**Kick-off: transforming car robot toy**

Our retail customers want a pocket toy for children of five to eight: a car that the child turns by hand into a robot and back. It joins a range already on the shelf, at 100,000 a year.

**Car.** At most 130 mm long and 55 mm wide, so that a small hand can hold it. It rolls freely on a table and clears 2.5 mm under the body, for mats and book covers. It stays shut when picked up by any panel.

**Robot.** At least 90 mm tall to the top of the head, standing unaided. The arms lift overhead and the knees bend 75 degrees or more. It holds the pose the child leaves it in. Each fist takes the range's accessories, which have a 3 mm peg.

**Conversion.** No more than twelve steps on the instruction sheet, with no tools, nothing taken off, and no pull above 15 N.

**Pack.** The existing blister pack, 220 x 150 x 40 mm inside. It isn't approved for batteries, so there are none. Toy mass is 70 g at most.

**Safety.** ASTM F963 for this age. A 67 N pull on anything a child can grip must not bare a sharp point or edge. If a limb comes off in rough play, the child should be able to put it back.

**Cost.** USD 3.00 at the factory gate, for a shelf price near USD 15.

**Our shop.** We mould plastic toys and assemble them by hand at benches. We have no paint line, and the range's livery is white and black. Every extra loose part costs bench time.

Please come back with a layout, the joints and a parts list.

## Design

## What the two forms ask of each other

The car may be 130 mm long and the robot must be at least 90 mm tall, so the robot can lie full length under the car. Folding the legs at the knee would shorten the car, but nobody asks for that, and it adds conversion steps.

The worst standing load is the whole toy on one toe. At 60 g, with the toe tip 14.2 mm ahead of the ankle pin, that is 0.59 N x 14.2 mm = 8.4 N mm. The abuse load that the brief names is the 67 N pull.

## A robot lying face down under a split car

The robot lies chest down, with its head upright behind the nose and its feet as claws at the tail. Its shins form the rear deck. Head, body and legs in line give 38.5 + 12 + 48.4 + 7.3 = 106 mm; a stance with the legs spread costs a millimetre or two.

The alternative is to cut the car's skin into pieces carried by the arms and legs. That puts wheels and panels on the limbs, where every joint must hold them up. Instead the body splits along its centre line into two side shells that swing out as wings, and the canopy closes again as a back pack.

The split rules out through axles. A rear axle at x = -29 and 9 mm height would run through the calves, which fill heights 5 to 16 mm. Each 18 mm wheel therefore has its own 2 mm pin, 6.2 mm long, in a boss of the shell.

## Getting the wings out

One upright pin per shell, at the shoulder, is the simplest hinge. The tail would then stand 89 mm out on each side, a span of about 200 mm on a 105 mm robot. A carrier with two pins 26 mm apart brings the distance from the shell's own pivot to its fin down to 63 mm and lets the wing fold back.

A wing with its wheels weighs about 10 g. With its centre some 37 mm out, the inner pin must hold 0.098 N x 37 mm = 3.6 N mm.

## Folding the nose off the face

The nose must fold right back to free the head. With knuckles flush in the bonnet it can turn only 80 degrees, so one pin isn't enough. A link with two 1.5 mm pins, 5.3 mm apart, adds up to 120 degrees.

The link also locks the car. Its cheeks close over a tab at the front of each shell, so the wings can't swing until the link is lifted.

The deck faces up in the car while the chest faces down, so the waist must turn half round.

## Nineteen joints that hold a pose

Four ball joints and fifteen hinges must stay where they are put. A spring-driven flip would have to fight that same friction, and it needs wire springs and a trigger. A steel spring washer in each joint means nineteen more loose parts at the bench. At USD 3.00 neither is affordable, so the springs are moulded into parts that exist anyway:

- **Wings and ankles:** acetal cheeks pinch an ABS tongue by 0.12 mm a side.
- **Elbows and knees:** split acetal jaws, bored 1.91 mm, grip a 2 mm pin.
- **Shoulders and hips:** 5 mm balls snap through a 4.5 mm throat into acetal jaws standing 4.72 mm apart. They can be pushed back after an overload.
- **Waist:** a split nylon peg, 5.26 mm over its lands, sits in a 5.1 mm seat.
- **Neck:** the torso's collar pinches its ends.
- **Canopy, link and nose:** each has its own spring, so that moving one doesn't drag the next.

I estimate 14 N mm at the carrier against 3.6, and 26 N mm at the ankle against 8.4.  All of this is for new parts and still to be tested.

## Materials in two colours

With no paint line, colour comes from the resin and every colour break is a seam between parts. Shells, nose and head are white ABS, and the chest is white polycarbonate for the sake of its shoulder stems. Canopy, lip, wheels, torso back, forearms, shins and their covers are black ABS. Upper arms, thighs, carriers and feet are acetal, because their jaws and cheeks stay bent for life. So is the white link, for the thin knuckle that holds its pins. The pelvis is PA6, for its permanently sprung peg and the hip balls.

Everything plastic is injection moulded, which 100,000 a year justifies. Walls are mostly near 1.6 mm and their main faces are drafted. The shells are drawn sideways, and slides or side pins form the cross holes. Carrier, upper arm, forearm, thigh and foot each serve both sides, which saves five mould shapes: 28 mouldings come from 20 shapes.

## Pins and screws

Hinge pins are headed, knurled and nickel plated. They press in until the head seats, so the bench needs no gauge. The knurl's crests stand 0.07 mm over the fork's bore. Most pins are C10C, cold headed. The two cowl pins are C45, as they are 37.7 mm long and only 1.5 mm thick and get pushed in endwise. Six bought 2 x 6 screws close the torso, the shins and the lip. There are no cables or batteries.

## Keeping the car shut

Two prongs on the left shin's cover clip into the right shin. Each shell has a pointed tab and a sprung catch that enter its shin. I estimate 11 N to part the legs and 8 N to free a shell. Canopy, link and nose are held down only by the friction of their hinges.

## Order at the bench

1. Lay head and pelvis in the torso front, close it with the back and drive two screws.
2. Build legs, arms and wings as separate groups.
3. On each side, snap on leg and arm, then pin on the wing.
4. Join nose, lip and link; set the canopy on; press in the rear cowl pin last.

Screws can be undone for service. The pins are there for good.

## Check against the brief

- **Car size:** met, 116.4 x 49.2 mm over claws and wheel hubs, within 130 x 55 mm.
- **Pack:** met, 35 mm high in 40 mm, and its length and width fit into 220 x 150 mm.
- **Mass:** met, about 54 g of the 70 g allowed; the loads here are worked out at 60 g.
- **Clearance:** met, 3.0 mm under the chest plates, where 2.5 mm is asked.
- **Free rolling:** to be tested; each 2 mm pin runs in a 2.15 mm bore.
- **Robot height:** met, about 105 mm against at least 90 mm.
- **Standing unaided:** to be tested, on soles 25 mm long.
- **Movement:** met. Arms turn 190 degrees forward, past the 180 that point overhead, and knees bend 90 for the 75 required. The carrier behind the shoulder blocks a full turn.
- **Holding a pose:** to be tested. Creep may halve the grip. The ankle's total pinch of 0.24 mm can also vary by 0.14 mm with moulding tolerance, and the carrier's by 0.13 mm. With creep and tolerance both at their worst, the ankle keeps 26 x 0.10 / 0.24 / 2 = 5.4 N mm against 8.4, and the carrier 14 x 0.11 / 0.24 / 2 = 3.2 N mm against 3.6. Both would give way, so the mould steel must be tuned at the first trial until no ankle pinches by less than 0.16 mm in total and no carrier by less than 0.13 mm.
- **Accessory peg:** a slit 2.9 mm hole takes the 3 mm peg; grip to be tested.
- **Steps:** met, nine of at most twelve: lift canopy and link, open wings, shut canopy, fold nose back, stand the body up, spread arms, turn waist, part legs, set feet. No tools, and nothing comes off.
- **15 N limit:** to be tested.
- **Staying shut:** missed when the car is picked up by its canopy or its nose, which have no catch. The weight hangs about 37 mm behind the canopy's hinge, so 0.59 N x 37 mm = 22 N mm acts against a grip that I estimate at 6 to 8 N mm. The canopy needs a snap catch on the torso back that holds well over 22 N mm and opens below 15 N; its force has to be tested. The nose's pin sits 4.6 mm further forward, so 0.59 N x 42 mm = 25 N mm acts there against two spring teeth. I estimate that they press 2.4 N each, which on the acetal link, at a friction of about 0.2, grips at only 2 x 2.4 N x 0.2 x 1.85 mm = 1.8 N mm. A second catch must hold the nose to the torso against well over 25 N mm and also open below 15 N, which has to be tested too. For both catches I still have to work out where the sprung fingers sit and how stiff they are, how their barbs leave the mould, and how they stay clear of head and torso as canopy and nose swing. Picked up by the other panels: to be tested.
- **67 N pull:** to be tested. Along a hanging arm it bends the shoulder stem to 67 x 3.4 / 6.8 = 34 MPa before any notch effect, which is close to what ABS bears. This is the weakest section I have worked out. The chest, which carries the stems, is therefore moulded in polycarbonate, which bears about 60 MPa; it costs more than ABS, and the grip of neck, waist and shoulders has to be tested with it, as do the chest's two screw bosses, which are sized for ABS. The hip stems have the same size and take the same 34 MPa from a pulled leg; whether the pelvis's PA6 bears that when moist has to be worked out too.
- **ASTM F963:** to be tested as a whole, with the drop, torque and compression tests for this age and the limits on harmful substances in resins and plating.
- **Refitting a limb:** shoulders and hips are made to snap back; to be tested.
- **Cost:** not costed. Moulded springs, shared shapes and unpainted parts serve it, but parts, moulds and bench time must be added up against USD 3.00 before release.

Two more risks are mine. In ABS, the link's thin left knuckle could crack round the knurls and let a long steel pin slide out, so the link is moulded in acetal, as the carriers are; the pins' hold and the grip of link and nose have to be tested with it. The wings have no stop near their pins, so they end against the collar or the canopy. Either the carriers get a stop, or I have to work out what lugs and pins bear when a child pushes a wing on past that point.

The model that follows doesn't have the catches for canopy and nose yet, and both hold up its release.

design.py (build123d, millimetres) builds the pieces and their assembly, and ends with product, the parts list, where each made piece names the folder of its shop programs. Its other words: bodies: what moves as one, the first standing still; joins: how the copies of a body hold; joints: a tree, each at 0 in the pose drawn; followers: pushed along until they touch; rolls: how it runs on the floor; order: each copy with the way it comes from, and how far; show: about six seconds of the product at work; along: threaded on before the wire is fixed; limbs: a latch, tab or flap that bends as part of its piece; yearly: how many are made in a year; spec: the ratings, loads, sizes and flows of such a product; drives: what moves each axis; tools: tool points with their payload; tolerances: datums, sizes and fits that matter, by piece. Part 1 of 2:

FILE: design.py
"""Transforming car robot toy, drawn in car form: x forward, y to the car's left, origin on the floor midway between the axles.

The robot lies under the body with its chest down and its head behind the nose. Body panels, torso and shins are built in the
car's frame, as their seams are shared; the other pieces are built round their own joint."""

import functools
import math

from build123d import *


# ---------------------------------------------------------------- walls, pins and fits
WALL = 1.6
DRAFT = 0.6
SEAM = 0.2
LEAD_IN = 0.3
# Hinge pins: diameter, length under the head, the head's diameter and height, and the length of the knurl under it
COWL_PIN, JOINT_PIN, ELBOW_PIN, WING_PIN = (1.5, 37.7, 2.3, 0.5, 2.2), (2, 8.5, 3, 0.6, 1.9), (2, 6.7, 3, 0.6, 1.7), (2.5, 9.2, 3.8, 0.6, 1.9)
KNURL_RISE, FORK_PLAY, EYE_PLAY = 0.1, 0.03, 0.06  # over a pin's diameter: its knurl's crests, the bores of its fork, a plain eye
COWL_FORK_D, JOINT_FORK_D, WING_FORK_D = (pin[0] + FORK_PLAY for pin in (COWL_PIN, JOINT_PIN, WING_PIN))
COWL_EYE_D, ANKLE_EYE_D, WING_EYE_D = (pin[0] + EYE_PLAY for pin in (COWL_PIN, JOINT_PIN, WING_PIN))
# All eyes in ABS are closed and run free. A joint holds its pose by a moulded spring, which is drawn unbent, into what it presses
PINCH = 0.12  # each cheek of foot and carrier on its tongue, and each cowl post on the link
NECK_PINCH, WAIST_PINCH, CANOPY_PRESS, NOSE_PRESS = 0.1, 0.08, 0.22, 0.19  # each collar arm, each prong of the waist's peg, the torso's leaf, the nose's bar
LIMB_EYE = 1.91, 1.2, 3.6, 2.1  # acetal jaws of knee and elbow: bore, width of the slot, and its length toward tip and root
TONGUE, FORK, ELBOW_TONGUE, ELBOW_FORK = 4.2, 4.4, 2.9, 3.1  # a hinge's tongue and the gap of its fork
BALL_D, THROAT_D, SOCKET_SLIT = 5, 4.5, 2.6
STEM = [(1.7, 1.8), (2.05, 3.4), (2.2, 3.7), (2.5, 3.95)]  # a ball's stem, tapered and flared at its root: radius, and distance from the ball's centre
BALL_SQUEEZE = 0.28  # the two jaws of a socket stand so much closer than the ball
FIT_BAND, BALL_BAND, FACE_BAND = 0.035, 0.04, 0.065  # either way: on bores; on balls, sockets and waist; on friction faces. Their steel is tuned at the mould trial
ANKLE_BAND = 0.075  # either way, on the width of the shin's tongue
SCREW_L, PILOT_D, CLEAR_D, BOSS_D, RECESS_D = 6, 1.6, 2.3, 4.2, 4.3  # 2 x 6 thread-forming screws
SCREW_SEAT = 1  # under each head, which leaves 5 of the screw in its boss
SPIGOT = 0.6  # a screw boss enters its mate so far

# ---------------------------------------------------------------- wheels
WHEEL_R, WHEEL_W, WHEEL_Y, AXLE_X = 9, 6, 21.3, 29
RIM_R, DISC_R, HUB_D, SPOKES, SPOKE_W, TREAD_BLOCKS, TREAD_DEPTH = 7.4, 4.5, 4.4, 7, 2.2, 16, 0.5
SHOULDER_LUG_Z, SHOULDER_LUG_DROP = 1.7, 0.15
WINDOW_SPOKES, WINDOW_R, WINDOW_ARC = (0, 3, 5), (2.3, 3.9), 58
HUB_Z, SPOKE_Z = (-1.1, 3.3), 2.1
AXLE_D, AXLE_HEAD_D, AXLE_HEAD_H, WHEEL_KNURL = 2, 3.6, 0.7, 2.5
HUB_BORE_D, HUB_BORE_L, RUNNING_D = 1.91, 3.2, 2.15  # the wheel is pressed on until the pin meets the floor of its bore
AXLE_HEAD_Y, AXLE_BOSS_Y = 17.2, (17.3, 20)  # leaves 0.3 of end float
WHEEL_PIN_L = WHEEL_Y + HUB_Z[0] + HUB_BORE_L - AXLE_HEAD_Y

# ---------------------------------------------------------------- body lines
DOOR_Y, FLARE_Y, WELL_Y = 20.4, 22.3, 16.4
WELL_T = 1.2  # leaves a rocking wheel 0.7 of room
ROOF_SEAM = 0.3
SILL_Z = 7.3
ROOF_Z, ROOF_RISE, ROOF_T = 32.6, 0.105, 2  # the shells' roof at x = 0, and its rise toward the front
BELT_Z, BELT_FALL = 24.6, 0.044
GLASS_Y, GLASS_Z, GLASS_LEAN = 18.9, 26, 0.5  # the leaning side above the belt
SHELL_OUTLINE = [(35.2, 36), (35.2, 21.3), (37.1, 19.2), (37.1, 4.6, 0.6), (24, 4.6), (17.5, SILL_Z), (-17.8, SILL_Z), (-25, 5.2),
                 (-33, 5.2), (-42.2, 9.9), (-44, 9.9, 0.8), (-45.7, 11.5), (-52.9, 9, 0.8), (-53, 12.6, 2), (-49.3, 19, 1), (-50.5, 23.1, 6),
                 (-54.3, 28.9, 0.9), (-47, 36)]
FRONT_ARCH = [(17.5, 3), (17.5, 10.7, 1), (22.4, 20.1, 2), (35.4, 20.1, 2.5), (38.1, 18.1, 2), (41.7, 10.7), (41.7, 3)]
REAR_ARCH = [(-42.2, 3), (-42.2, 10.5), (-38.2, 19.7, 1.8), (-21.7, 19.7, 2), (-17.8, 10.5, 2), (-17.8, 3)]
FRONT_WELL = [(16, 3), (16, 11), (21.4, 21.6), (38, 21.6), (38, 3)]
REAR_WELL = [(-43.7, 3), (-43.7, 10.8), (-39.2, 21.2), (-20.7, 21.2), (-16.3, 10.8), (-16.3, 3)]
FRONT_FLARE = [(14.6, 7), (16.6, 10.6), (21.6, 22.2), (38, 22.2), (38, 7)], (1, 1.3, 0.7, 0, 0)  # face, and how far each edge spreads to the door
REAR_FLARE = [(-44, 9), (-39.5, 21), (-20, 21), (-15.4, 10.3), (-15.4, 7), (-44, 7)], (1, 0.7, 3.2, 2.6, 0, 0)
SILL = [(19.5, SILL_Z), (FLARE_Y, SILL_Z), (FLARE_Y, 10, 0.6), (21.4, 10.7), (19.5, 11)]
SCOOP_X, SCOOP_Z, SCOOP_DEPTH = (-4.5, 15), (11, 14.2), 0.55
SILL_RAMP = [(-14.5, 20.3, 14.2), (-5, 20.3, 13.8), (-4.5, 20.3, 10), (-15.5, 20.3, 10), (-15, 22.1, 10.3), (-6, 21.3, 10.5)]
GILLS = [((-17.6, 21.4), (-16.5, 19.4), (-9.5, 18.5)), ((-16.6, 19.2), (-15.4, 17), (-7.5, 15.8)), ((-15.4, 16.8), (-14.2, 14.7), (-6, 14.4))]
GILL_RISE = 0.8
VENTS = [[(-18, 30), (-15.9, 27.6), (-13.6, 27.7), (-15.1, 30.1)], [(-14.3, 30.1), (-12.8, 27.7), (-11.7, 27.7), (-11.3, 30.3)]]
QUARTER_LIGHT = [(-9.4, 30.4), (-9.9, 27.6), (13.5, 26.9), (14, 27.4), (-3.5, 30.9)]
VENT_DEPTH, PANE_DEPTH = 0.35, 0.2
FIN = [(-53.3, 21.3, 29.5), (-51.7, 21, 29.5), (-52.5, 20.2, 29.4), (-54.4, 21.9, 28.6), (-53.2, 17.8, 26.6), (-52, 16.6, 26.8), (-47, 15.6, 27.4), (-38.5, 17.5, 28.4), (-37.5, 20.1, 25.9), (-35.5, 17.3, 27.6), (-50.5, 19.2, 23.5)]
HAUNCH = [(-54.4, 21.9, 28.6), (-35, 21.6, 24), (-12, 20.3, 21.9), (-37.5, 20.1, 25.9), (-49, 20.3, 21.6), (-53, 20.1, 27.4)]
TAIL_KICK = [(-46.5, 20.3), (-55, 22.1), (-55, 20.3)]
RAIL_STEP = [(-28, 0), (-19, 0.55), (-16.5, 0)]  # x, and height over the roof
DECK_OPENING = [(-21.8, -1), (-21.8, 0), (-23.3, 3.8), (-24.6, 4.3), (-26.6, 10.6), (-29.8, 12.9), (-35.3, 11.7), (-37.2, 13.4), (-43, 12.2), (-44.8, 14),
                (-47, 14.3), (-47.6, 15.4), (-51.8, 16.4), (-56, 21.2), (-56, -1)]
CHEVRON, CHEVRON_DEPTH = [(-17.3, -1), (-17.3, 0), (-20.3, 9.8), (-28, 10.4), (-28, -1)], 0.7
SHELL_RIBS = [(-17, 7.5, SILL_Z, SILL_Z + WALL), (10.5, 17, SILL_Z, SILL_Z + WALL), (-46, 24, 20.1, 21.1), (-10.5, -9.5, 8, 20.5), (-1.5, -0.5, 8, 20.5), (-16.5, 6.5, 13.5, 14.5)]  # x0, x1, z0, z1
TAIL_PANEL, TAIL_PANEL_Y = [(-45.4, 12.2), (-43.8, 12.2), (-45.4, 26.3), (-47, 26.1)], 14.4
APRON_X, APRON_Y = (35.8, 37.1), 12.8
COWL_TAB, COWL_TAB_Z = [(35, 17), (38.6, 17), (38.6, 17.7), (37.8, 18.3), (35, 18.3)], (19.2, 21.3)  # the shut link's cheek holds the shell's front in by it
ARM_LEDGE_X, ARM_LEDGE = (-3.9, -1.7), [(16.7, SILL_Z + 0.03), (15, SILL_Z + 0.06), (15, SILL_Z + 0.8), (16, SILL_Z + 1.5), (16.7, SILL_Z + WALL - 0.03)]  # lifts and carries the stowed forearm
TAB_X, TAB_Z, TAB_SLOT_H = (-32, -28), (0.03, 1.58), 1.8  # carries the shin on the shell; heights over the slot's floor
TAB_TIP_Y, TAB_POINT_L, TAB_POINT_ANGLE, MOUTH = 8.8, 1.2, 21, 0.8  # the tab's point and the slot's chamfered mouth set the leg before the catch meets it
CATCH_X, CATCH_ROOT_Z, CATCH_TAPER = (-37.1, -32.9), (0.5, 1.6), 5  # a spring finger beside the tab
CATCH_WINDOW_H = 1.3  # over the finger's root, for the steel that forms its barb
CATCH_TIP = [(10.5, 0.7), (10, 1), (10, 1.55), (10.7, 2.15), (10.85, 2.15), (11.27, 1.65)]  # lead-in, and a 50 degree barb 0.35 behind the shin's wall
TAB_SLOT_X = (CATCH_X[0] - 0.1, TAB_X[1] + 0.4)

# ---------------------------------------------------------------- canopy and cowl
CANOPY_PROUD, CANOPY_Y, CANOPY_FRONT = 0.3, 20.2, 35.2
PEAK, CANOPY_RISE, SCREEN_FALL = (11.4, 34.9), 0.131, 0.302
FLAP = [(-13, 9.2), (-3.8, 11.8)]
SKIRT = [(FLAP[1][0], 30.9), (16, 26.75), (16.3, 24.9), (17.7, 23.75), (36, 22.9)]
SIDE_WINDOW = [(-3.2, 30.7), (10.9, 33), (31.5, 26.7), (16, 26.6)]
WINDSCREEN = [(12.4, 12.5), (32.8, 16.9), (34.2, 13.5)]
VISOR = [(11, 9.7), (13.4, 8.2)]
RAIL_Y = 15.2
REAR_PIN, LINK_L, LINK_TILT = (37.5, 25.5), 5.3, 29.5
FRONT_PIN = (REAR_PIN[0] + LINK_L * math.cos(math.radians(LINK_TILT)), REAR_PIN[1] - LINK_L * math.sin(math.radians(LINK_TILT)))
KNUCKLE_R, NOSE_KNUCKLE_R, KNUCKLE_PLAY = 2, 1.85, 0.15
CANOPY_KNUCKLE_Y, NOSE_KNUCKLE_Y = (4.9, 14.2), (8.9, 14.2)
KNUCKLE_SLOT_Y, KNUCKLE_SLOT_Z = (7.1, 12.3), 1.65
KNUCKLE_ROOT_Z = 23.8  # underside of the knuckles' roots, clear of the wing pins' heads
COWL_POST_Y, COWL_POST_Z = (6.55, 8.65), 21  # the inner part of each black knuckle is an eye on a post of the torso
LINK_Y, LINK_SLOT, GROOVE_W = 20.2, 2.2, COWL_PIN[0] + 0.1
COWL_HEAD_Y = 18.6, 19.3  # seats of the rear and the front pin's head, in the link's left end
DRUM_W, DRUM_CROWN = 4, 0.6  # the canopy's friction drum
DRUM_SECTOR = [(32, 27.4), (34.8, 27.2), (34.8, 24.6), (36.2, 23.6), (39.3, 21.8), (39.3, 20), (32, 20)]
LEAF_W, LEAF_Z, LEAF_GAP = 7.2, (19.5, 26.2), 1  # the torso's leaf that presses on it
BAR_X, BAR_Z, BAR_TOOTH_Y, BAR_TOOTH_LEAN = (41.3, 44), (19.8, 20.85), (1.4, 2.8), 25  # the nose's spring bar, with two teeth under the link
LINK_CHEEK = [(-1.6, -1), (0.2, -4.6), (3, -5.4), (6.5, -3.3), (6.6, -1)]
LINK_FLARE = [(-0.3, -3.6), (0.2, -4.6), (3, -5.4), (5, -4.2), (2.1, -2.8)], [(-0.1, -4), (0.2, -4.6), (3, -5.4), (3.7, -4.98), (0.8, -3.7)]

# ---------------------------------------------------------------- nose and lip
NOSE_Z, BONNET, BONNET_FALL = 10.3, (44.5, 24), 0.25
NOSE_TIP, NOSE_CHIN_X, BROW_X = (54, 19.6), 52.6, 53
NOSE_CORNER = (50.2, 20.3, 22.6), (48.1, 20.3, NOSE_Z), (52.6, 14.7, NOSE_Z)
NOSE_BACK = [(37.3, 12), (37.3, 19.1), (41.75, 19.1), (42.7, 20.7), (43.7, 21.4), (44.2, 22.4), BONNET]
NOSE_FLARE = [(36, 21), (37.7, 21), (42.9, NOSE_Z), (36, NOSE_Z)], (0, 1.3, 0, 0)
GRILLE_Y, GRILLE_TOP = 6.8, 19
LAMP_X, LAMP_Z, INTAKE_Y, INTAKE_Z = (43, 49.4), 19.2, (7.8, 13.6), (11.7, 13.3)
LIP_T, LIP_BACK_X, LIP_SIDE_Y, LIP_SKIRT_Z = 1.1, 41.3, 18.6, 7.2
LIP_BOSS, LIP_BOSS_D, LIP_BOSS_Z = (45.2, 12.7), 6.6, 4.5
LIP_SEAT_Z = NOSE_Z - 0.3 - SCREW_SEAT
GRILLE_FACE = [(52.2, NOSE_Z - 0.5), (52.2, 10.6), (52.9, 10.6), (52.9, 11.4), (52.1, 11.5), (52.1, 11.9), (52.5, 11.9), (52.5, 12.4), (51.9, 12.5), (52.1, 13.3), (53.1, 13.5),
               (53.95, GRILLE_TOP - 0.1)]  # two slats under a plain panel
GRILLE_BACK, GRILLE_BEVEL = [(52.4, GRILLE_TOP - 0.1), (51.2, 13.8), (50.6, 12), (50.6, NOSE_Z - 0.5)], (0.5, 1.4)
SPLITTER_X, SPLITTER_Y, SPLITTER_H = (50, 52.7), 7.6, 0.9
NOSE_SLATS, NOSE_SLAT_Y, NOSE_SLAT_H = (16.1, 17.7), 13.6, 0.5

# ---------------------------------------------------------------- the robot's skeleton
NECK = (38.5, 8.5)
SHOULDER = (31.8, 12.7, NECK[1])
SPINE_Z = 16  # height of waist, hips and knees
HIP = (6.5, 5.6, SPINE_Z)
STUD_ROOT_L, CHEST_RIB_X = 2.2, (28.9, 30.6)  # a shoulder's stud in the chest's wall, and the rib behind it
UPPER_ARM_L, FOREARM_L, THIGH_L = 18, 22, 20
ELBOW_X, KNEE_X, KNEE_Y = SHOULDER[0] - UPPER_ARM_L, HIP[0] - THIGH_L, 5.9
ANKLE, FOOT_TILT = (-48.4, 9.2, 22.3), 54
CARRIER_PIVOT, CARRIER_L, CARRIER_R, CARRIER_H, CARRIER_Z = (35, 11.8), 26, 2.8, 9.2, 18.2
LUG_R, LUG_T, LUG_GUSSET, CARRIER_FORK, CARRIER_PAD = CARRIER_R, 5, 1.6, 5.2, (1.6, 2.3)  # each cheek bears on its lug by a pad, so far beyond the pin
LUG_Z = CARRIER_Z - LUG_T / 2, CARRIER_Z + LUG_T / 2
LUG_CORE_Y, LUG_CORE_W, SHELL_PAD_X = (16.2, 18.5), 2.2, 31.2
SHELL_PIVOT = (CARRIER_PIVOT[0] - CARRIER_L, CARRIER_PIVOT[1])

TORSO_Y, WAIST_X, WAIST_Y, CHEST_Z, BACK_Z = 8.8, 13, 6, 3.6, 25.4
COLLAR_Y, COLLAR_X, NECK_FLOOR_X = 6.4, 41.7, 33.5
TORSO_FLANK = [(COLLAR_X, COLLAR_Y), (COLLAR_X, TORSO_Y), (22, TORSO_Y), (WAIST_X, WAIST_Y, 1)]
LEAF_X = NECK_FLOOR_X - (BACK_Z - NECK[1]) * math.tan(math.radians(DRAFT))  # the leaf's face at its top
DRUM_R = REAR_PIN[0] - LEAF_X + CANOPY_PRESS
TORSO_SPLIT = [(60, NECK[1]), (27, NECK[1], 4), (19.5, SPINE_Z), (0, SPINE_Z)]  # the halves' seam passes through neck and waist
CHEST = [(COLLAR_X + 0.1, 6.6), (39, 4.6), (34, CHEST_Z), (25, CHEST_Z), (21.5, 6.2), (WAIST_X - 0.1, 10.6)]
TORSO_SCREWS, TORSO_BOSS_Z = (21.7, 27.2), 14.5
CANOPY_REST_X, CANOPY_REST_Y = (19, 23), (4.4, 5.8)
NECK_D, JOURNAL_D, SEAT_PLAY, NECK_GAP_Y = 4.6, 3, 0.1, 6.48  # the last is the collar arms' inner face at the seam
WAIST_D, WAIST_FLANGE_D, WAIST_FLANGE_T, WAIST_WALL, WAIST_SLIT, WAIST_LAND = 5, 7.2, 1.4, 3.6, 1.2, 1  # a split peg
HEAD_DEPTH, HEAD_TOP = 4.85, 12
CREST = [(0, 11), (0, HEAD_TOP), (1.2, HEAD_TOP), (2.6, 11.1), (4.1, 10.9), (HEAD_DEPTH, 9.8), (4.4, 8.6), (3.6, 8.6), (3.6, 10.5)]
HELMET = [(3.2, 2.8), (5, 5), (5, 9.6), (3.2, 11.1)]
ARM_W, ARM_H, ELBOW_R, FIST_W = 6.8, 9, 2.8, 5.8
FIST_HOLE_D, FIST_SLIT = 2.9, 1  # grips a 3 mm accessory peg
WRIST_FIN, WRIST_FIN_Z = [(-13.6, 3.2), (-14.6, 3.7), (-18.2, 3.7), (-19.4, 2.6)], (0.5, 1.9)  # lies on the shell's ledge
THIGH_R, KNEE_R = 4.1, 2.9
SHOULDER_JAW_L, HIP_JAW_L = 6.4, 5.5
RIDGE_Y = 0.9  # where the drafts of a limb's two sides meet

SHIN_Y, SHIN_END_X, SHIN_WALL, DECK_DROP = (0.1, 12.8), -42.6, 1.6, 2.5
KNEE_CHEEK_R, KNEE_W, CALF_X, CALF_Z = 3.3, 8.6, KNEE_X - THIGH_R - 0.15, 5
PLATE_EDGE, PLATE_PITCH, PLATE_DROP = [(-22.2, 0.25), (-23.6, 3.7), (-24.9, 4.2), (-27.3, 11)], 7.1, (1.05, 1.75)
ANKLE_BLOCK_X, ANKLE_BLOCK_Y, ANKLE_BLOCK_Z = -50, 4.6, 28
SHIN_SCREW = (-29, 6.4)
CLIP_X, CLIP_ROOT_Y, CLIP_H = -34.6, 4.3, 2.4  # two prongs of the left calf snap into the right shin, and hold harder than a shell's catch
CLIP_PRONG = [(0.6, CLIP_ROOT_Y), (1.9, CLIP_ROOT_Y), (1.8, -1.7), (2.1, -1.9), (2.1, -2.2), (1.3, -3.4), (0.7, -3.4)]  # with a 56 degree barb
CLIP_SLOT_X, CLIP_WELL_X = (CLIP_X - 1.87, CLIP_X + 1.87), (CLIP_X - 2.3, CLIP_X + 2.3)
FOOT_W, SOLE_Z, ANKLE_R, FOOT_SLOT_X = 8.8, -7.3, 2.9, (-7, 4.9)
FOOT_LAND_X = (-2.4, -1.7)  # each cheek bears on the shin's tongue by a land behind the pin
FOOT_BEVELS = [((13.9, -5.05), (10.3, -2.5)), ((10.9, -2), (8.5, -0.65)), ((8.6, -0.7), (5.5, 0.75))]
FOOT_OUTLINE = [(14.6, SOLE_Z, 0.5), (13.3, -5.3), (13.4, -4.7, 0.3), (10.3, -2.5), (10.5, -1.9, 0.3), (8.5, -0.7, 5), (5.9, 0.6, 0.4), (4.4, 0.6), (3.2, 2.6, 3), (0, 4.3, 3),
                (-3.6, 2.2, 3), (-4.8, -4.2), (-11.5, -5.5, 0.5), (-11.5, SOLE_Z, 0.5)]


# ---------------------------------------------------------------- sketches and planes
def outline(corners, normal):
    """A flat face through corners (point, radius), looking along normal."""
    face = Face(Wire.make_polygon([p for p, _ in corners]))
    for point, radius in corners:
        if radius:
            face = face.fillet_2d(radius[0], [face.vertices().sort_by_distance(point)[0]])
    return face if face.normal_at().dot(Vector(normal)) > 0 else -face


def side_view(y, points):
    """Points (x, z) or (x, z, corner radius), looking along +y."""
    return outline([((p[0], y, p[1]), p[2:]) for p in points], (0, 1, 0))


def plan_view(z, points):
    return outline([((p[0], p[1], z), p[2:]) for p in points], (0, 0, 1))


def end_view(x, points):
    return outline([((x, p[0], p[1]), p[2:]) for p in points], (1, 0, 0))


def disc(centre, axis, d):
    return Face(Wire.make_circle(d / 2, Plane(centre, z_dir=axis.direction)))


def eye(centre, axis, tip, sizes):
    """The bore of a friction eye, with the slot that makes it a spring."""
    bore, width, ahead, behind = sizes
    with BuildSketch() as opening:
        Circle(bore / 2)
        with Locations(((ahead - behind) / 2, 0)):
            SlotOverall(ahead + behind, width)
    return opening.face().moved(Plane(centre, x_dir=tip, z_dir=axis.direction).location)


def oblong(u0, u1, v0, v1, *radius):
    return [(u0, v0, *radius), (u1, v0, *radius), (u1, v1, *radius), (u0, v1, *radius)]


def both_sides(points):
    """A plan outline from its left half."""
    return [*points, *((p[0], -p[1], *p[2:]) for p in reversed(points))]


def drafted(face, length, angle=DRAFT):
    """A prism that narrows away from its face; a negative length goes behind the face."""
    way = face.normal_at() * math.copysign(1, length)
    prism = Solid.extrude(face, way * abs(length))
    return prism.draft([f for f in prism.faces() if abs(f.normal_at().dot(way)) < 0.01], Plane(face.center(), z_dir=way), angle)


def flare(face_points, spreads):
    """Corners of a wheel arch flare, whose edges each spread by their own amount from its face down to the door."""
    lines = []
    for a, b, spread in zip(face_points, face_points[1:] + face_points[:1], spreads):
        normal = Vector(a[1] - b[1], b[0] - a[0]).normalized()
        lines.append((normal, normal.dot(Vector(a)) + spread))
    feet = [((d * m.Y - e * n.Y) / n.cross(m).Z, (e * n.X - d * m.X) / n.cross(m).Z) for (n, d), (m, e) in zip(lines[-1:] + lines, lines)]
    return [(x, FLARE_Y, z) for x, z in face_points] + [(x, DOOR_Y - 0.3, z) for x, z in feet]


def roof_z(x):
    return ROOF_Z + ROOF_RISE * x


def roof(drop=0.0, crown=0.0):
    """The shells' roof, lowered by drop; crown tips it about the wheel wells, for draft."""
    return Plane((0, WELL_Y, ROOF_Z - drop), z_dir=(-ROOF_RISE, math.tan(math.radians(crown)), 1))


def glass(inset=0.0, side=1):
    return Plane((0, side * GLASS_Y, GLASS_Z), z_dir=(0, side, GLASS_LEAN)).offset(-inset)


def canopy_planes(inset=0.0):
    """Roof, windscreen and the two sides."""
    top = [Plane((PEAK[0], 0, PEAK[1]), z_dir=(rise, 0, 1)).offset(-inset) for rise in (-CANOPY_RISE, SCREEN_FALL)]
    return [*top, glass(inset - CANOPY_PROUD, 1), glass(inset - CANOPY_PROUD, -1)]


def nose_planes(inset=0.0):
    """Bonnet, brow, front and the two corner facets."""
    brow = Vector(BROW_X, 0, BONNET[1] - BONNET_FALL * (BROW_X - BONNET[0]))
    tip, chin = Vector(NOSE_TIP[0], 0, NOSE_TIP[1]), Vector(NOSE_CHIN_X, 0, NOSE_Z)
    a, b, c = map(Vector, NOSE_CORNER)
    corner = Plane(a, z_dir=(c - b).cross(a - b) * -1)
    planes = [Plane(brow, z_dir=(BONNET_FALL, 0, 1)), Plane(tip, z_dir=(tip - brow).cross(Vector(0, 1, 0))), Plane(tip, z_dir=(chin - tip).cross(Vector(0, 1, 0))),
              corner, Plane((a.X, -a.Y, a.Z), z_dir=(corner.z_dir.X, -corner.z_dir.Y, corner.z_dir.Z))]
    return [p.offset(-inset) for p in planes]


def under(solid, *planes):
    """What is left of a solid behind all these planes."""
    for plane in planes:
        solid = solid.split(plane, Keep.BOTTOM)
    return solid


def block(x0, x1, y0, y1, z0, z1):
    return Solid.make_box(x1 - x0, y1 - y0, z1 - z0, Plane((x0, y0, z0)))


def limb(x, y, z):
    """A place whose y axis points away from the car's middle plane."""
    return Location((x, y, z), (0 if y > 0 else 180, 0, 0))


def countersink(mouth, way, bore):
    """The lead-in of a bore that runs along way from this point."""
    return Solid.make_cone(bore / 2 + 2 * LEAD_IN, bore / 2 - LEAD_IN / 3, 7 * LEAD_IN / 3, Plane(Vector(mouth) - Vector(way) * LEAD_IN, z_dir=way))


def tongue_end(centre, radius, width):
    """The round end of a hinge's tongue, with a lead-in on both faces."""
    end = Solid.extrude(disc(Vector(centre) - Vector(0, width / 2, 0), Axis.Y, 2 * radius), (0, width, 0))
    return end.chamfer(LEAD_IN, None, end.edges().filter_by(GeomType.CIRCLE))


def ball_stud(root_l):
    """A ball on a stem that points to -y and runs on into its carrier by root_l."""
    (foot_r, foot), r = STEM[-1], BALL_D / 2
    with BuildPart() as stud:
        revolve(plan_view(0, [(0, -STEM[0][1]), *((x, -y) for x, y in STEM), (foot_r, -foot - root_l), (0, -foot - root_l)]), Axis.Y)
        Sphere(r, rotation=(90, 0, 0))
    return stud.part


def socket(swing, jaw_l):
    """The room for a ball that snaps in along +y between two sprung jaws, with a slot in which its stem swings toward +x."""
    r = BALL_D / 2
    throat_y = -math.sqrt(r**2 - (THROAT_D + BALL_SQUEEZE) ** 2 / 4)
    with BuildPart() as room:
        for way in (1, -1):
            with Locations((0, 0, -way * BALL_SQUEEZE / 2)):
                ball = Sphere(r, rotation=(90, 0, 0), mode=Mode.PRIVATE)
            add(under(ball, Plane((0, 0, way * SOCKET_SLIT / 4), z_dir=(0, 0, -way))))
        add(Solid.make_cone(THROAT_D / 2, THROAT_D / 2 + 1.8, 3, Plane((0, throat_y, 0), z_dir=(0, -1, 0))))  # lead-in
        end, middle = (Vector(0, -1, 0).rotate(Axis.Z, angle) for angle in (swing + 9, 0.65 * swing))
        edge = Vector(-end.Y, end.X) * 1.1
        reach = edge + end * 8
        slot = Solid.extrude(plan_view(-4, [(0, -8), (reach.X, -8), (reach.X, reach.Y), (edge.X, edge.Y), (0, 0)]), (0, 0, 8))
        add(under(slot, *(Plane((0, 0, way * 1.45), z_dir=Vector(0, 0, way) - middle * 0.22) for way in (1, -1))))
        for way in (1, -1):
            add(drafted(side_view(RIDGE_Y, oblong(-jaw_l, 8, -SOCKET_SLIT / 2, SOCKET_SLIT / 2, SOCKET_SLIT / 2 - 0.1)), way * 4, -DRAFT))
    return room.part


# ---------------------------------------------------------------- body
def lug_core():
    """The window that leaves two walls of the shell's lug at the door, so that no sink shows outside."""
    return drafted(plan_view(LUG_Z[0] - SEAM, oblong(SHELL_PIVOT[0] - LUG_CORE_W / 2, SHELL_PIVOT[0] + LUG_CORE_W / 2, *LUG_CORE_Y, 1)), LUG_T + 0.8)


@functools.cache
def make_left_shell():
    with BuildPart() as shell:
        # door with its shoulder, and the leaning side under the roof
        shoulder = Plane((0, DOOR_Y, BELT_Z), z_dir=(BELT_FALL, 0.55, 1))
        door = under(block(-56, 38, 16, DOOR_Y, 3, 30), shoulder)
        add(door.fillet(1, [door.edges().filter_by(lambda e: e.length > 90 and e.center().Y > DOOR_Y - 0.1).sort_by(Axis.Z)[-1]]).split(roof(0.3), Keep.BOTTOM))
        cabin = under(block(-56, 38, ROOF_SEAM / 2, DOOR_Y - 0.1, 20, 40), glass(), roof(0, -DRAFT))
        add(cabin.fillet(0.9, [cabin.edges().filter_by(lambda e: e.length > 90 and e.center().Y > 10).sort_by(Axis.Z)[-1]]))
        step = [(x, roof_z(x) + high - 0.05) for x, high in RAIL_STEP]
        add(under(drafted(side_view(DOOR_Y, [*step, (-22, 29)]), -9), glass(0.15)))
        ConvexPolyhedron(FIN)
        ConvexPolyhedron(HAUNCH)
        extrude(plan_view(8, TAIL_KICK), 19.7)
        # arch flares, sill, scoop and gills
        ConvexPolyhedron(flare(*FRONT_FLARE))
        ConvexPolyhedron(flare(*REAR_FLARE))
        scoop = [(DOOR_Y, SCOOP_Z[1]), (DOOR_Y - SCOOP_DEPTH, SCOOP_Z[0]), (DOOR_Y - SCOOP_DEPTH, 10), (DOOR_Y + 0.01, 10)]
        extrude(end_view(SCOOP_X[0], scoop), SCOOP_X[1] - SCOOP_X[0], mode=Mode.SUBTRACT)
        extrude(end_view(-17, SILL), 34)
        ConvexPolyhedron(SILL_RAMP)
        for top, root, tip in GILLS:
            ConvexPolyhedron([(x, DOOR_Y - 0.05, z) for x, z in (top, root, tip)] + [(root[0], DOOR_Y + GILL_RISE, root[1] + 0.3)])
        for pocket, depth in (*((vent, VENT_DEPTH) for vent in VENTS), (QUARTER_LIGHT, PANE_DEPTH)):
            add(under(drafted(side_view(DOOR_Y, pocket), -5, 1), glass(depth).reverse()), mode=Mode.SUBTRACT)
        # hollow inside, with a well for each wheel
        add(under(block(-57, 39, -1, DOOR_Y - WALL, 2, 40), glass(WALL), roof(ROOF_T, DRAFT)), mode=Mode.SUBTRACT)
        for well, arch, x in ((FRONT_WELL, FRONT_ARCH, AXLE_X), (REAR_WELL, REAR_ARCH, -AXLE_X)):
            add(drafted(side_view(DOOR_Y - 1, well), WELL_Y - DOOR_Y + 1, 1))
            add(drafted(side_view(FLARE_Y + 0.2, arch), WELL_Y + WELL_T - FLARE_Y - 0.2, 1), mode=Mode.SUBTRACT)
            add(drafted(disc((x, WELL_Y + 1, WHEEL_R), Axis.Y, 6.4), AXLE_BOSS_Y[1] - WELL_Y - 1, 12))  # axle boss
            extrude(disc((x, AXLE_BOSS_Y[0], WHEEL_R), Axis.Y, AXLE_HEAD_D + 0.4), -2, mode=Mode.SUBTRACT)
            extrude(disc((x, WELL_Y, WHEEL_R), Axis.Y, RUNNING_D), 5, mode=Mode.SUBTRACT)
        for rib in SHELL_RIBS:
            add(drafted(side_view(DOOR_Y - WALL + 0.1, oblong(*rib)), WELL_Y + 0.1 - DOOR_Y + WALL, 1))
        add(drafted(side_view(DOOR_Y - WALL + 0.1, TAIL_PANEL), TAIL_PANEL_Y - DOOR_Y + WALL, 1))
        add(drafted(side_view(WELL_Y + 0.5, oblong(*APRON_X, 4.6, 13.3)), APRON_Y - WELL_Y - 0.5))  # apron ahead of the shoulder
        extrude(side_view(-1, SHELL_OUTLINE), 25, mode=Mode.INTERSECT)
        # openings for deck and canopy
        extrude(plan_view(23, DECK_OPENING), 12, mode=Mode.SUBTRACT)
        add(under(Solid.extrude(plan_view(25, CHEVRON), (0, 0, 10)), roof(CHEVRON_DEPTH, -DRAFT).reverse()), mode=Mode.SUBTRACT)
        skirt = [(x - SEAM, z - fall) for (x, z), fall in zip(SKIRT, (0.1, 0.1, SEAM, 0.05, 0.05))]
        extrude(side_view(RAIL_Y - 1, [(skirt[0][0], 37), *skirt, (skirt[-1][0], 37)]), 10, mode=Mode.SUBTRACT)
        (x0, y0), (x1, y1) = ((x - SEAM, y + SEAM) for x, y in FLAP)
        extrude(plan_view(28.5, [(x0 - 0.1, -1), (x0, y0), (x1, y1), (x1, RAIL_Y), (39, RAIL_Y), (39, -1)]), 12, mode=Mode.SUBTRACT)
        extrude(end_view(ARM_LEDGE_X[0], ARM_LEDGE), ARM_LEDGE_X[1] - ARM_LEDGE_X[0])
        extrude(plan_view(COWL_TAB_Z[0], COWL_TAB), COWL_TAB_Z[1] - COWL_TAB_Z[0])  # tab behind the link's cheek, with a lead-in
        # cored lug for the carrier, with a gusset on each side, and the pad on which the shut shell lies
        x, y = SHELL_PIVOT
        root = DOOR_Y - WALL + 0.1
        grown = (root - y) * math.tan(math.radians(DRAFT))
        add(drafted(side_view(root, oblong(x - LUG_R - grown, x + LUG_R + grown, LUG_Z[0] - grown, LUG_Z[1] + grown, LEAD_IN)), y - LUG_R - root)
            & Solid.extrude(plan_view(0, [(x - LUG_R - 0.5, root), (x - LUG_R, y - LUG_R, LUG_R - 0.2), (x + LUG_R, y - LUG_R, LUG_R - 0.2), (x + LUG_R + 0.5, root)]), (0, 0, 30)))
        for rib_x in (x - 2.1, x + 2.1):
            add(drafted(side_view(root, oblong(rib_x - 0.6, rib_x + 0.6, CARRIER_Z - CARRIER_H / 2, CARRIER_Z + CARRIER_H / 2)), y + CARRIER_R + 0.3 - root))
        add(drafted(side_view(WELL_Y + 0.1, oblong(SHELL_PAD_X - 0.6, SHELL_PAD_X + 0.6, CARRIER_Z - CARRIER_H / 2, 21.3)), y + CARRIER_R - WELL_Y))
        extrude(disc((x, y, CARRIER_Z), Axis.Z, WING_EYE_D), LUG_T, both=True, mode=Mode.SUBTRACT)
        add(countersink((x, y, LUG_Z[1]), (0, 0, -1), WING_EYE_D), mode=Mode.SUBTRACT)
        add(lug_core(), mode=Mode.SUBTRACT)
        # pointed tab on two gussets, and the catch beside it
        tab = drafted(side_view(WELL_Y + 0.1, oblong(*TAB_X, *(SPINE_Z + z for z in TAB_Z))), TAB_TIP_Y + TAB_POINT_L - WELL_Y - 0.1, 0.5)
        add([tab, drafted(tab.faces().sort_by(Axis.Y)[0], TAB_POINT_L, TAB_POINT_ANGLE)])
        for x in (TAB_X[0] + 0.75, TAB_X[1] - 0.75):
            add(drafted(side_view(WELL_Y + 0.1, oblong(x - 0.55, x + 0.55, SPINE_Z - 2, 20.5)), SHIN_Y[1] + SEAM - WELL_Y - 0.1))
        finger = [(WELL_Y, CATCH_ROOT_Z[1]), (WELL_Y, CATCH_ROOT_Z[0]), *CATCH_TIP]
        add(Solid.extrude(end_view(CATCH_X[0], [(y, SPINE_Z + high) for y, high in finger]), (CATCH_X[1] - CATCH_X[0], 0, 0))
            & drafted(side_view(WELL_Y, oblong(*CATCH_X, SPINE_Z - 1, SPINE_Z + 3)), -8, CATCH_TAPER))
        z = SPINE_Z + CATCH_ROOT_Z[1]
        add(drafted(side_view(WELL_Y, oblong(*CATCH_X, z, z + CATCH_WINDOW_H)), WELL_T + 0.1, -1), mode=Mode.SUBTRACT)
    return shell.part


def make_right_shell():
    with BuildPart() as shell:
        add(make_left_shell())
        mirror(about=Plane.XZ, mode=Mode.REPLACE)
    return shell.part


def canopy_room():
    return under(drafted(plan_view(21, oblong(-20, CANOPY_FRONT - WALL, WALL - CANOPY_Y, CANOPY_Y - WALL)), 15), *canopy_planes(WALL))


def make_canopy():
    with BuildPart() as canopy:
        add(under(drafted(plan_view(22, oblong(FLAP[0][0], CANOPY_FRONT, -CANOPY_Y, CANOPY_Y)), 15), *canopy_planes()))
        chamfer(canopy.edges().filter_by(lambda e: e.length > 20 and e.center().Z > 30 and abs(e.center().Y) > 10), 0.5)  # pillars and roof rails
        top, screen = canopy_planes()[:2]
        add(under(Solid.extrude(plan_view(25, both_sides(WINDSCREEN)), (0, 0, 13)), screen.offset(-PANE_DEPTH).reverse()), mode=Mode.SUBTRACT)
        add(under(drafted(plan_view(PEAK[1] - 1.2, both_sides(VISOR)), 2, 15), Plane((PEAK[0], 0, PEAK[1]), z_dir=(0.1, 0, 1)), top))
        for side in (1, -1):
            pane = [Vector(x, side * (GLASS_Y + (CANOPY_PROUD - PANE_DEPTH) * math.hypot(1, GLASS_LEAN) - GLASS_LEAN * (z - GLASS_Z)), z) for x, z in SIDE_WINDOW]
            ConvexPolyhedron([p + way for p in pane for way in ((0, 0, 0), (0, side, 0), (0, side * 0.2, 1))], mode=Mode.SUBTRACT)
        add(canopy_room(), mode=Mode.SUBTRACT)
        inner = CANOPY_FRONT - WALL
        x, z = REAR_PIN
        extrude(side_view(0, [(inner - 0.2, 25), (inner + 0.7, KNUCKLE_ROOT_Z), (x, KNUCKLE_ROOT_Z), (x, 22), (inner - 0.2, 22)]), CANOPY_KNUCKLE_Y[1], both=True, mode=Mode.SUBTRACT)  # clears torso and wing pins
        # lower edge and roof flap
        extrude(side_view(0, [(SKIRT[0][0], 20), *SKIRT, (SKIRT[-1][0], 20)]), 22, both=True, mode=Mode.SUBTRACT)
        for side in (1, -1):
            extrude(plan_view(20, [(x, side * y) for x, y in (*FLAP, (FLAP[1][0], 22), (FLAP[0][0] - 1, 22))]), 16, mode=Mode.SUBTRACT)
        # two knuckles, each with a slot in its top; the torso's eye fills the inner part
        y0, y1 = CANOPY_KNUCKLE_Y
        gap_y = COWL_POST_Y[1] + KNUCKLE_PLAY
        for side in (1, -1):
            extrude(side_view(side * y0, [(CANOPY_FRONT - 0.6, KNUCKLE_ROOT_Z), (x, KNUCKLE_ROOT_Z), (x, z + KNUCKLE_R), (CANOPY_FRONT - 0.6, z + 2.3)]), side * (y1 - y0))
            extrude(disc((x, side * y0, z), Axis.Y, 2 * KNUCKLE_R), side * (y1 - y0))
            extrude(side_view(0, [(CANOPY_FRONT, 22), (CANOPY_FRONT, z + 0.8), (x - 1.4, z + 1.7), (x - 1.4, z + 3), (x + 3, z + 3), (x + 3, 22)]), side * gap_y, mode=Mode.SUBTRACT)
            extrude(side_view(0, oblong(x - 1.4, x + 0.3, z + KNUCKLE_SLOT_Z, z + 3)), side * KNUCKLE_SLOT_Y[1], mode=Mode.SUBTRACT)
        extrude(disc((x, 0, z), Axis.Y, COWL_EYE_D), y1, both=True, mode=Mode.SUBTRACT)
        add(countersink((x, y1, z), (0, -1, 0), COWL_EYE_D), mode=Mode.SUBTRACT)
        # a crowned drum under the link, on which the torso's leaf presses
        half = DRUM_W / 2
        with BuildSketch(Plane.XY.offset(z), mode=Mode.PRIVATE) as crown:
            with BuildLine():
                rim = ThreePointArc((x - DRUM_R + DRUM_CROWN, -half), (x - DRUM_R, 0), (x - DRUM_R + DRUM_CROWN, half))
                Polyline(rim @ 1, (x - 1, half), (x - 1, -half), rim @ 0)
            make_face()
        section = crown.sketch.face()
        drum = Solid.revolve(section, 150, Axis((x, 0, z), (0, -1, 0))) + Solid.extrude(section, (0, 0, 3))
        add(drum & Solid.extrude(side_view(-DRUM_W, DRUM_SECTOR), (0, 2 * DRUM_W, 0)))
    return canopy.part


def make_cowl_link():
    """Origin on the rear pin, x toward the front pin."""
    with BuildPart() as link:
        with BuildSketch(Plane.XZ):
            Circle(KNUCKLE_R)
            with Locations((LINK_L, 0)):
                Circle(NOSE_KNUCKLE_R)
            lean = (KNUCKLE_R - NOSE_KNUCKLE_R) / LINK_L
            Polygon(*[(x + r * lean, way * r * math.sqrt(1 - lean**2)) for x, r, way in ((0, KNUCKLE_R, -1), (LINK_L, NOSE_KNUCKLE_R, -1), (LINK_L, NOSE_KNUCKLE_R, 1), (0, KNUCKLE_R, 1))], align=None)
        extrude(amount=-LINK_Y)
        extrude(side_view(LINK_Y, LINK_CHEEK), -WALL)
        split(bisect_by=Plane((0, 19.5, 0), z_dir=(-0.2, 1, 0.35)), keep=Keep.BOTTOM)  # the ends lean like the canopy's sides
        ConvexPolyhedron([(x, y, z) for points, y in zip(LINK_FLARE, (LINK_Y, FLARE_Y)) for x, z in points])
        # gaps for the knuckles of canopy and nose, and the middle slot
        (y0, y1), (y2, y3) = CANOPY_KNUCKLE_Y, NOSE_KNUCKLE_Y
        extrude(plan_view(-3, oblong(-3, KNUCKLE_R + KNUCKLE_PLAY, y0 - KNUCKLE_PLAY, y1 + KNUCKLE_PLAY)), 6, mode=Mode.SUBTRACT)
        extrude(plan_view(-3, oblong(LINK_L - NOSE_KNUCKLE_R - KNUCKLE_PLAY, 9, y2 - KNUCKLE_PLAY, y3 + KNUCKLE_PLAY)), 6, mode=Mode.SUBTRACT)
        extrude(plan_view(-3, oblong(2.6, 9, -1, LINK_SLOT / 2)), 6, mode=Mode.SUBTRACT)
        extrude(side_view(COWL_POST_Y[0] - 0.3, [(2.1, 0.4), (3.65, -2.2), (2.1, -2.2)]), y2 - COWL_POST_Y[0] + 0.3, mode=Mode.SUBTRACT)  # clears the torso's post
        # each pin is fast by its knurl in the left knuckle, is borne by the right one, and passes under the inner ones in open grooves
        for x in (0, LINK_L):
            extrude(disc((x, y1, 0), Axis.Y, COWL_FORK_D), 9, mode=Mode.SUBTRACT)
            extrude(disc((x, 0, 0), Axis.Y, GROOVE_W), y2, mode=Mode.SUBTRACT)
            extrude(side_view(0, oblong(x - GROOVE_W / 2, x + GROOVE_W / 2, -3, 0)), y2, mode=Mode.SUBTRACT)
        mirror(about=Plane.XZ)
        for x, y in zip((0, LINK_L), COWL_HEAD_Y):
            extrude(disc((x, y, 0), Axis.Y, COWL_PIN[2] + 0.1), 3, mode=Mode.SUBTRACT)
    return link.part


def nose_skin(inset):
    """The room inside has upright walls, so that its core draws downward."""
    planes = nose_planes(inset)
    if inset:
        planes[2:] = [Plane(p.origin + Vector((NOSE_Z - p.origin.Z) * -p.z_dir.Z / p.z_dir.X, 0, NOSE_Z - p.origin.Z), z_dir=(p.z_dir.X, p.z_dir.Y, 0.015)) for p in planes[2:]]
    return under(drafted(plan_view(NOSE_Z - inset, oblong(35 - inset, 56, inset - DOOR_Y, DOOR_Y - inset)), 20), *planes)


def make_nose():
    with BuildPart() as nose:
        add(nose_skin(0))
        fillet(nose.edges().filter_by(lambda e: e.center().Z > NOSE_Z + 1 and e.center().X > 40), 0.6)
        # headlamp crease, and the slats and intakes beside the grille
        for z in NOSE_SLATS:
            add(block(LAMP_X[1], 56, -NOSE_SLAT_Y, NOSE_SLAT_Y, z, z + NOSE_SLAT_H).cut(under(block(40, 57, -22, 22, 0, 30), *nose_planes(0.25))), mode=Mode.SUBTRACT)
        add(block(LAMP_X[1], 56, -21, 21, LAMP_Z, LAMP_Z + 0.5).cut(block(48, 57, -11, 11, 0, 30), under(block(40, 57, -22, 22, 0, 30), *nose_planes(0.2))), mode=Mode.SUBTRACT)
        for side in (1, -1):
            add(drafted(plan_view(LAMP_Z, oblong(LAMP_X[0], 52, side * (DOOR_Y - 0.3), side * 22)), 6, -1), mode=Mode.SUBTRACT)  # a step on the flank
            intake = [(side * INTAKE_Y[0], INTAKE_Z[0]), (side * INTAKE_Y[1], INTAKE_Z[0]), (side * (INTAKE_Y[1] - 2), INTAKE_Z[1]), (side * INTAKE_Y[0], INTAKE_Z[1])]
            extrude(end_view(NOSE_CHIN_X - 0.2, intake), 3, mode=Mode.SUBTRACT)
            ConvexPolyhedron([(x, side * y, z) for x, y, z in flare(*NOSE_FLARE)])
            ConvexPolyhedron([(x, side * y, z) for x, y, z in ((42, FLARE_Y, NOSE_Z), (42, FLARE_Y, 11), (42, 20.1, 12.6), (42, 20.1, NOSE_Z), (48, 20.1, NOSE_Z), (48, 20.1, 11))])
        add(nose_skin(WALL), mode=Mode.SUBTRACT)
        for side in (1, -1):  # screw bosses for the lip
            add(under(drafted(disc((LIP_BOSS[0], side * LIP_BOSS[1], 25), Axis.Z, BOSS_D + 0.3), NOSE_Z - 0.3 - 25), nose_planes(0.7)[0]))
            add(drafted(disc((LIP_BOSS[0], side * LIP_BOSS[1], NOSE_Z - 0.3), Axis.Z, PILOT_D + 0.04), 8, 0.5), mode=Mode.SUBTRACT)
        extrude(side_view(0, [*NOSE_BACK, (BONNET[0] + 0.1, 30), (30, 30), (30, NOSE_BACK[0][1])]), 24, both=True, mode=Mode.SUBTRACT)
        extrude(side_view(0, FRONT_ARCH), 24, both=True, mode=Mode.SUBTRACT)
        extrude(end_view(49, oblong(-GRILLE_Y, GRILLE_Y, 5, GRILLE_TOP)), 7, mode=Mode.SUBTRACT)
        x, z = FRONT_PIN
        for side in (1, -1):
            y0, y1 = NOSE_KNUCKLE_Y
            add(under(Solid.extrude(disc((x, side * y0, z), Axis.Y, 2 * NOSE_KNUCKLE_R), (0, side * (y1 - y0), 0))
                      .fuse(Solid.extrude(side_view(side * y0, [(x, z - NOSE_KNUCKLE_R), (45.5, z - NOSE_KNUCKLE_R), (45.5, 26), (x, 26)]), (0, side * (y1 - y0), 0))), nose_planes()[0]))
            # the spring bar hangs between the knuckles and presses a tooth against each inner knuckle of the link
            extrude(side_view(side * y0, oblong(*BAR_X, BAR_Z[0], z - 1.2)), side * WALL)
            extrude(side_view(0, oblong(*BAR_X, *BAR_Z)), side * y0)
            press = Vector(0, 0, 1).rotate(Axis.Y, -BAR_TOOTH_LEAN)
            tooth = block(BAR_X[0], BAR_X[1] - 0.3, *sorted(side * y for y in BAR_TOOTH_Y), BAR_Z[0], z - 1.15)
            add(under(tooth, Plane(Vector(x, 0, z) - press * (NOSE_KNUCKLE_R - NOSE_PRESS), z_dir=press)))
        extrude(disc((x, 0, z), Axis.Y, COWL_EYE_D), y1, both=True, mode=Mode.SUBTRACT)
        add(countersink((x, y1, z), (0, -1, 0), COWL_EYE_D), mode=Mode.SUBTRACT)
    return nose.part

def make_lip():
    with BuildPart() as lip:
        plate = [(44.4, 7.4), (LIP_BACK_X + 1.4, 9.2), (LIP_BACK_X, 9.2), (LIP_BACK_X, LIP_SIDE_Y, 1), (46, LIP_SIDE_Y), (48.3, 19.8, 0.6), (NOSE_CHIN_X, 14.5, 1)]
        add(drafted(plan_view(NOSE_Z, both_sides(plate)), -LIP_T, 5))
        split(bisect_by=Plane.XZ, keep=Keep.BOTTOM)
        skirt = [(LIP_BACK_X + 0.2, NOSE_Z - 0.5), (LIP_BACK_X + 0.5, LIP_SKIRT_Z, 0.8), (45.6, LIP_SKIRT_Z), (48.5, NOSE_Z - 0.5)]
        extrude(side_view(LIP_SIDE_Y - 0.2, skirt), -WALL)
        # grille with a bevelled panel, and the splitter under it
        grille = Solid.extrude(side_view(0, GRILLE_FACE + GRILLE_BACK), (0, GRILLE_Y - 0.15, 0))
        (x0, z0), (x1, z1) = GRILLE_FACE[-2:]
        corner = Vector(x1, GRILLE_Y - 0.15 - GRILLE_BEVEL[1], z1)
        add(under(grille, Plane(corner, z_dir=Vector(-GRILLE_BEVEL[0], GRILLE_BEVEL[1], 0).cross(Vector(x1 - x0, -0.3, z1 - z0)))))
        end = [(0, NOSE_Z), (SPLITTER_Y, NOSE_Z), (SPLITTER_Y, NOSE_Z - LIP_T), (SPLITTER_Y - 1.5, NOSE_Z - LIP_T - SPLITTER_H), (0, NOSE_Z - LIP_T - SPLITTER_H)]
        extrude(end_view(SPLITTER_X[0], end), SPLITTER_X[1] - SPLITTER_X[0])
        add(drafted(disc((*LIP_BOSS, NOSE_Z - 0.5), Axis.Z, LIP_BOSS_D), LIP_BOSS_Z - NOSE_Z + 0.5, 1))
        fillet(lip.edges().filter_by(GeomType.CIRCLE).sort_by(Axis.Z)[0], 0.4)
        add(drafted(disc((*LIP_BOSS, LIP_BOSS_Z), Axis.Z, RECESS_D + 0.1), LIP_SEAT_Z - LIP_BOSS_Z, 1), mode=Mode.SUBTRACT)  # screw recess
        extrude(disc((*LIP_BOSS, NOSE_Z), Axis.Z, CLEAR_D), -3, mode=Mode.SUBTRACT)
        extrude(disc((*LIP_BOSS, NOSE_Z), Axis.Z, BOSS_D + 0.3), -0.3, mode=Mode.SUBTRACT)  # seat for the nose's boss
        mirror(about=Plane.XZ)
    return lip.part


def make_wheel():
    """Axis z, outer face toward +z."""
    half = WHEEL_W / 2
    with BuildPart() as wheel:
        with BuildSketch(Plane.XZ):
            lug_r = WHEEL_R - SHOULDER_LUG_DROP
            flank = [(WHEEL_R - 0.02, SHOULDER_LUG_Z - SEAM), (lug_r, SHOULDER_LUG_Z), (lug_r - 0.02, half - 0.3), (lug_r - 0.2, half), (RIM_R, half)]
            Polygon((WHEEL_R, 0), *flank, (RIM_R - 0.3, 0), *((r, -z) for r, z in reversed(flank)), align=None)
        revolve(axis=Axis.Z)
        # block tread: long and short notches in turn, staggered from side to side
        pitch = 360 / TREAD_BLOCKS
        for way, start, end in ((1, 0, 0.1), (1, pitch / 2, 1.2), (-1, pitch / 2, 0.1), (-1, 0, 1.2)):
            with BuildSketch(Plane.XY.offset(way * end)):
                with PolarLocations(WHEEL_R - TREAD_DEPTH, TREAD_BLOCKS, start):
                    Polygon((0, -0.25), (1, -0.6), (1, 0.6), (0, 0.25), align=None)
            extrude(amount=way * half, mode=Mode.SUBTRACT)
        with BuildSketch(Plane.XY):
            with PolarLocations((RIM_R + DISC_R) / 2, SPOKES):
                Rectangle(RIM_R - DISC_R + 0.6, SPOKE_W)
        extrude(amount=SPOKE_Z, both=True)
        extrude(disc((0, 0, SPOKE_Z), Axis.Z, 2 * DISC_R), -0.8 - SPOKE_Z)
        for k in range(SPOKES):  # a rib on each spoke; three stop at an arc window
            inner = DISC_R if k in WINDOW_SPOKES else 1
            with BuildSketch(Plane.XY.offset(2).rotated((0, 0, 360 * k / SPOKES))):
                Polygon((inner, -0.35), (RIM_R + 0.3, -0.6), (RIM_R + 0.3, 0.6), (inner, 0.35), align=None)
            extrude(amount=0.8)
            if k in WINDOW_SPOKES:
                window = side_view(0, oblong(*WINDOW_R, -half, half)).rotate(Axis.Z, 360 * k / SPOKES - WINDOW_ARC / 2)
                revolve(window, Axis.Z, WINDOW_ARC, mode=Mode.SUBTRACT)
        extrude(disc((0, 0, HUB_Z[0]), Axis.Z, HUB_D), HUB_Z[1] - HUB_Z[0])
        fillet(wheel.edges().sort_by(Axis.Z)[-1], 0.45)
        extrude(disc((0, 0, HUB_Z[0]), Axis.Z, HUB_BORE_D), HUB_BORE_L, mode=Mode.SUBTRACT)  # blind bore for the pin
        chamfer(wheel.edges().filter_by(GeomType.CIRCLE).filter_by(lambda e: e.radius < 1).sort_by(Axis.Z)[0], LEAD_IN)
    return wheel.part


# ---------------------------------------------------------------- torso and head
def torso_room(z, length):
    """The hollow of a torso half, open at height z."""
    plan = both_sides([(WAIST_X + WAIST_WALL, WAIST_Y - 0.5, 0.6), (22.2, TORSO_Y - WALL), (NECK_FLOOR_X - WALL, TORSO_Y - WALL, 0.6)])
    return drafted(plan_view(z, plan), length)


def behind_chest(depth):
    floor = [(x, z + depth) for x, z in CHEST]
    flanks = (Plane((0, side * 6.4, CHEST_Z + 1.1), z_dir=(0, side, -1)) for side in (1, -1))
    return under(Solid.extrude(side_view(-10, [*floor, (floor[-1][0], 20), (floor[0][0], 20)]), (0, 20, 0)), *flanks)


def torso_side(way):
    """All that lies behind (1) or before (-1) the seam of the halves."""
    return Solid.extrude(side_view(-30, [*TORSO_SPLIT, (0, way * 50), (60, way * 50)]), (0, 60, 0))


def torso_seats():
    """Journals of neck and waist, half in each half of the torso."""
    return [Solid.extrude(disc((NECK[0], -TORSO_Y - 1, NECK[1]), Axis.Y, JOURNAL_D + SEAT_PLAY), (0, 2 * TORSO_Y + 2, 0)),
            Solid.extrude(disc((WAIST_X - 1, 0, SPINE_Z), Axis.X, WAIST_D + SEAT_PLAY), (WAIST_WALL + 2, 0, 0))]


def make_torso_front():
    with BuildPart() as torso:
        add(drafted(plan_view(SPINE_Z, both_sides([(NECK_FLOOR_X, COLLAR_Y, 0.8), *TORSO_FLANK])), CHEST_Z - 1 - SPINE_Z))
        extrude(side_view(0, [*CHEST, (CHEST[-1][0], 20), (CHEST[0][0], 20)]), 12, both=True, mode=Mode.INTERSECT)
        for side in (1, -1):  # chest plates and bevelled flanks
            add(drafted(plan_view(CHEST_Z + 0.1, [(32.6, side * 0.5), (32.6, side * 6.6), (28.6, side * 6.6), (25.4, side * 0.5)]), -0.7, 25))
            split(bisect_by=Plane((0, side * 7.4, CHEST_Z), z_dir=(0, side, -1)), keep=Keep.BOTTOM)
        for x, z in ((20.2, 6.9), (17.8, 8.1), (15.4, 9.3)):  # belly ribs
            add(drafted(plan_view(z + 0.6, oblong(x - 0.7, x + 0.7, -3.6, 3.6)), -1.3, 8))
        add(torso_room(SPINE_Z + 1, -14) & behind_chest(WALL + 0.15), mode=Mode.SUBTRACT)
        add(torso_side(1), mode=Mode.SUBTRACT)
        add(torso_seats(), mode=Mode.SUBTRACT)
        for x, way in zip(TORSO_SCREWS, (-1, 1)):
            add(Solid.make_cone(BOSS_D / 2 + 0.08, BOSS_D / 2 - 0.04, TORSO_BOSS_Z - CHEST_Z, Plane((x, 0, CHEST_Z), x_dir=(way, 0, 0))) & behind_chest(1))
            add(drafted(disc((x, 0, TORSO_BOSS_Z), Axis.Z, PILOT_D + 0.04), -6.5, 0.5), mode=Mode.SUBTRACT)
        add(drafted(plan_view(CHEST_Z, oblong(*CHEST_RIB_X, 0.5 - TORSO_Y, TORSO_Y - 0.5)), NECK[1] - CHEST_Z) & behind_chest(1))  # a rib ties the shoulders together
        add(drafted(plan_view(NECK[1], oblong(CHEST_RIB_X[0] + 0.05, CHEST_RIB_X[1] - 0.05, WALL + SEAM - TORSO_Y, TORSO_Y - WALL - SEAM)), 3.5))
        for side in (1, -1):
            add(limb(SHOULDER[0], side * SHOULDER[1], SHOULDER[2]) * ball_stud(STUD_ROOT_L))
            root_y = SHOULDER[1] - STEM[-1][1] - STUD_ROOT_L
            add(block(CHEST_RIB_X[0] + 0.5, NECK_FLOOR_X - 1, *sorted((side * root_y, side * (TORSO_Y - 1))), CHEST_Z, NECK[1]) & behind_chest(1))  # fills the corner under its root
    return torso.part


def hump(inset=0.0):
    return Plane((17.5, 0, BACK_Z), z_dir=(-0.8, 0, 1)).offset(-inset)


def back_room():
    return under(torso_room(NECK[1] - 1, BACK_Z - WALL - NECK[1] + 1), hump(WALL))


def leaf_slits():
    """They free the top of the neck's floor as a leaf."""
    return [drafted(plan_view(LEAF_Z[0], oblong(LEAF_X - WALL - 0.1, NECK_FLOOR_X + 0.5, side * LEAF_W / 2, side * (LEAF_W / 2 + LEAF_GAP))), 8, -3.5) for side in (1, -1)]


def head_well():
    """The room under the cowl eyes, which is drafted from the seam upward."""
    half = COWL_POST_Y[0] + 0.17
    step = [(NECK_FLOOR_X - 1, NECK[1] + 3), (NECK_FLOOR_X + 1.1, NECK[1] + 3), (NECK_FLOOR_X + 1.9, BACK_Z + 0.5), (NECK_FLOOR_X - 1, BACK_Z + 0.5)]
    well = drafted(plan_view(NECK[1], oblong(NECK_FLOOR_X - 0.15, COLLAR_X + 1, -half, half)), REAR_PIN[1] - NECK[1])
    return well - Solid.extrude(side_view(-TORSO_Y, step), (0, 2 * TORSO_Y, 0))
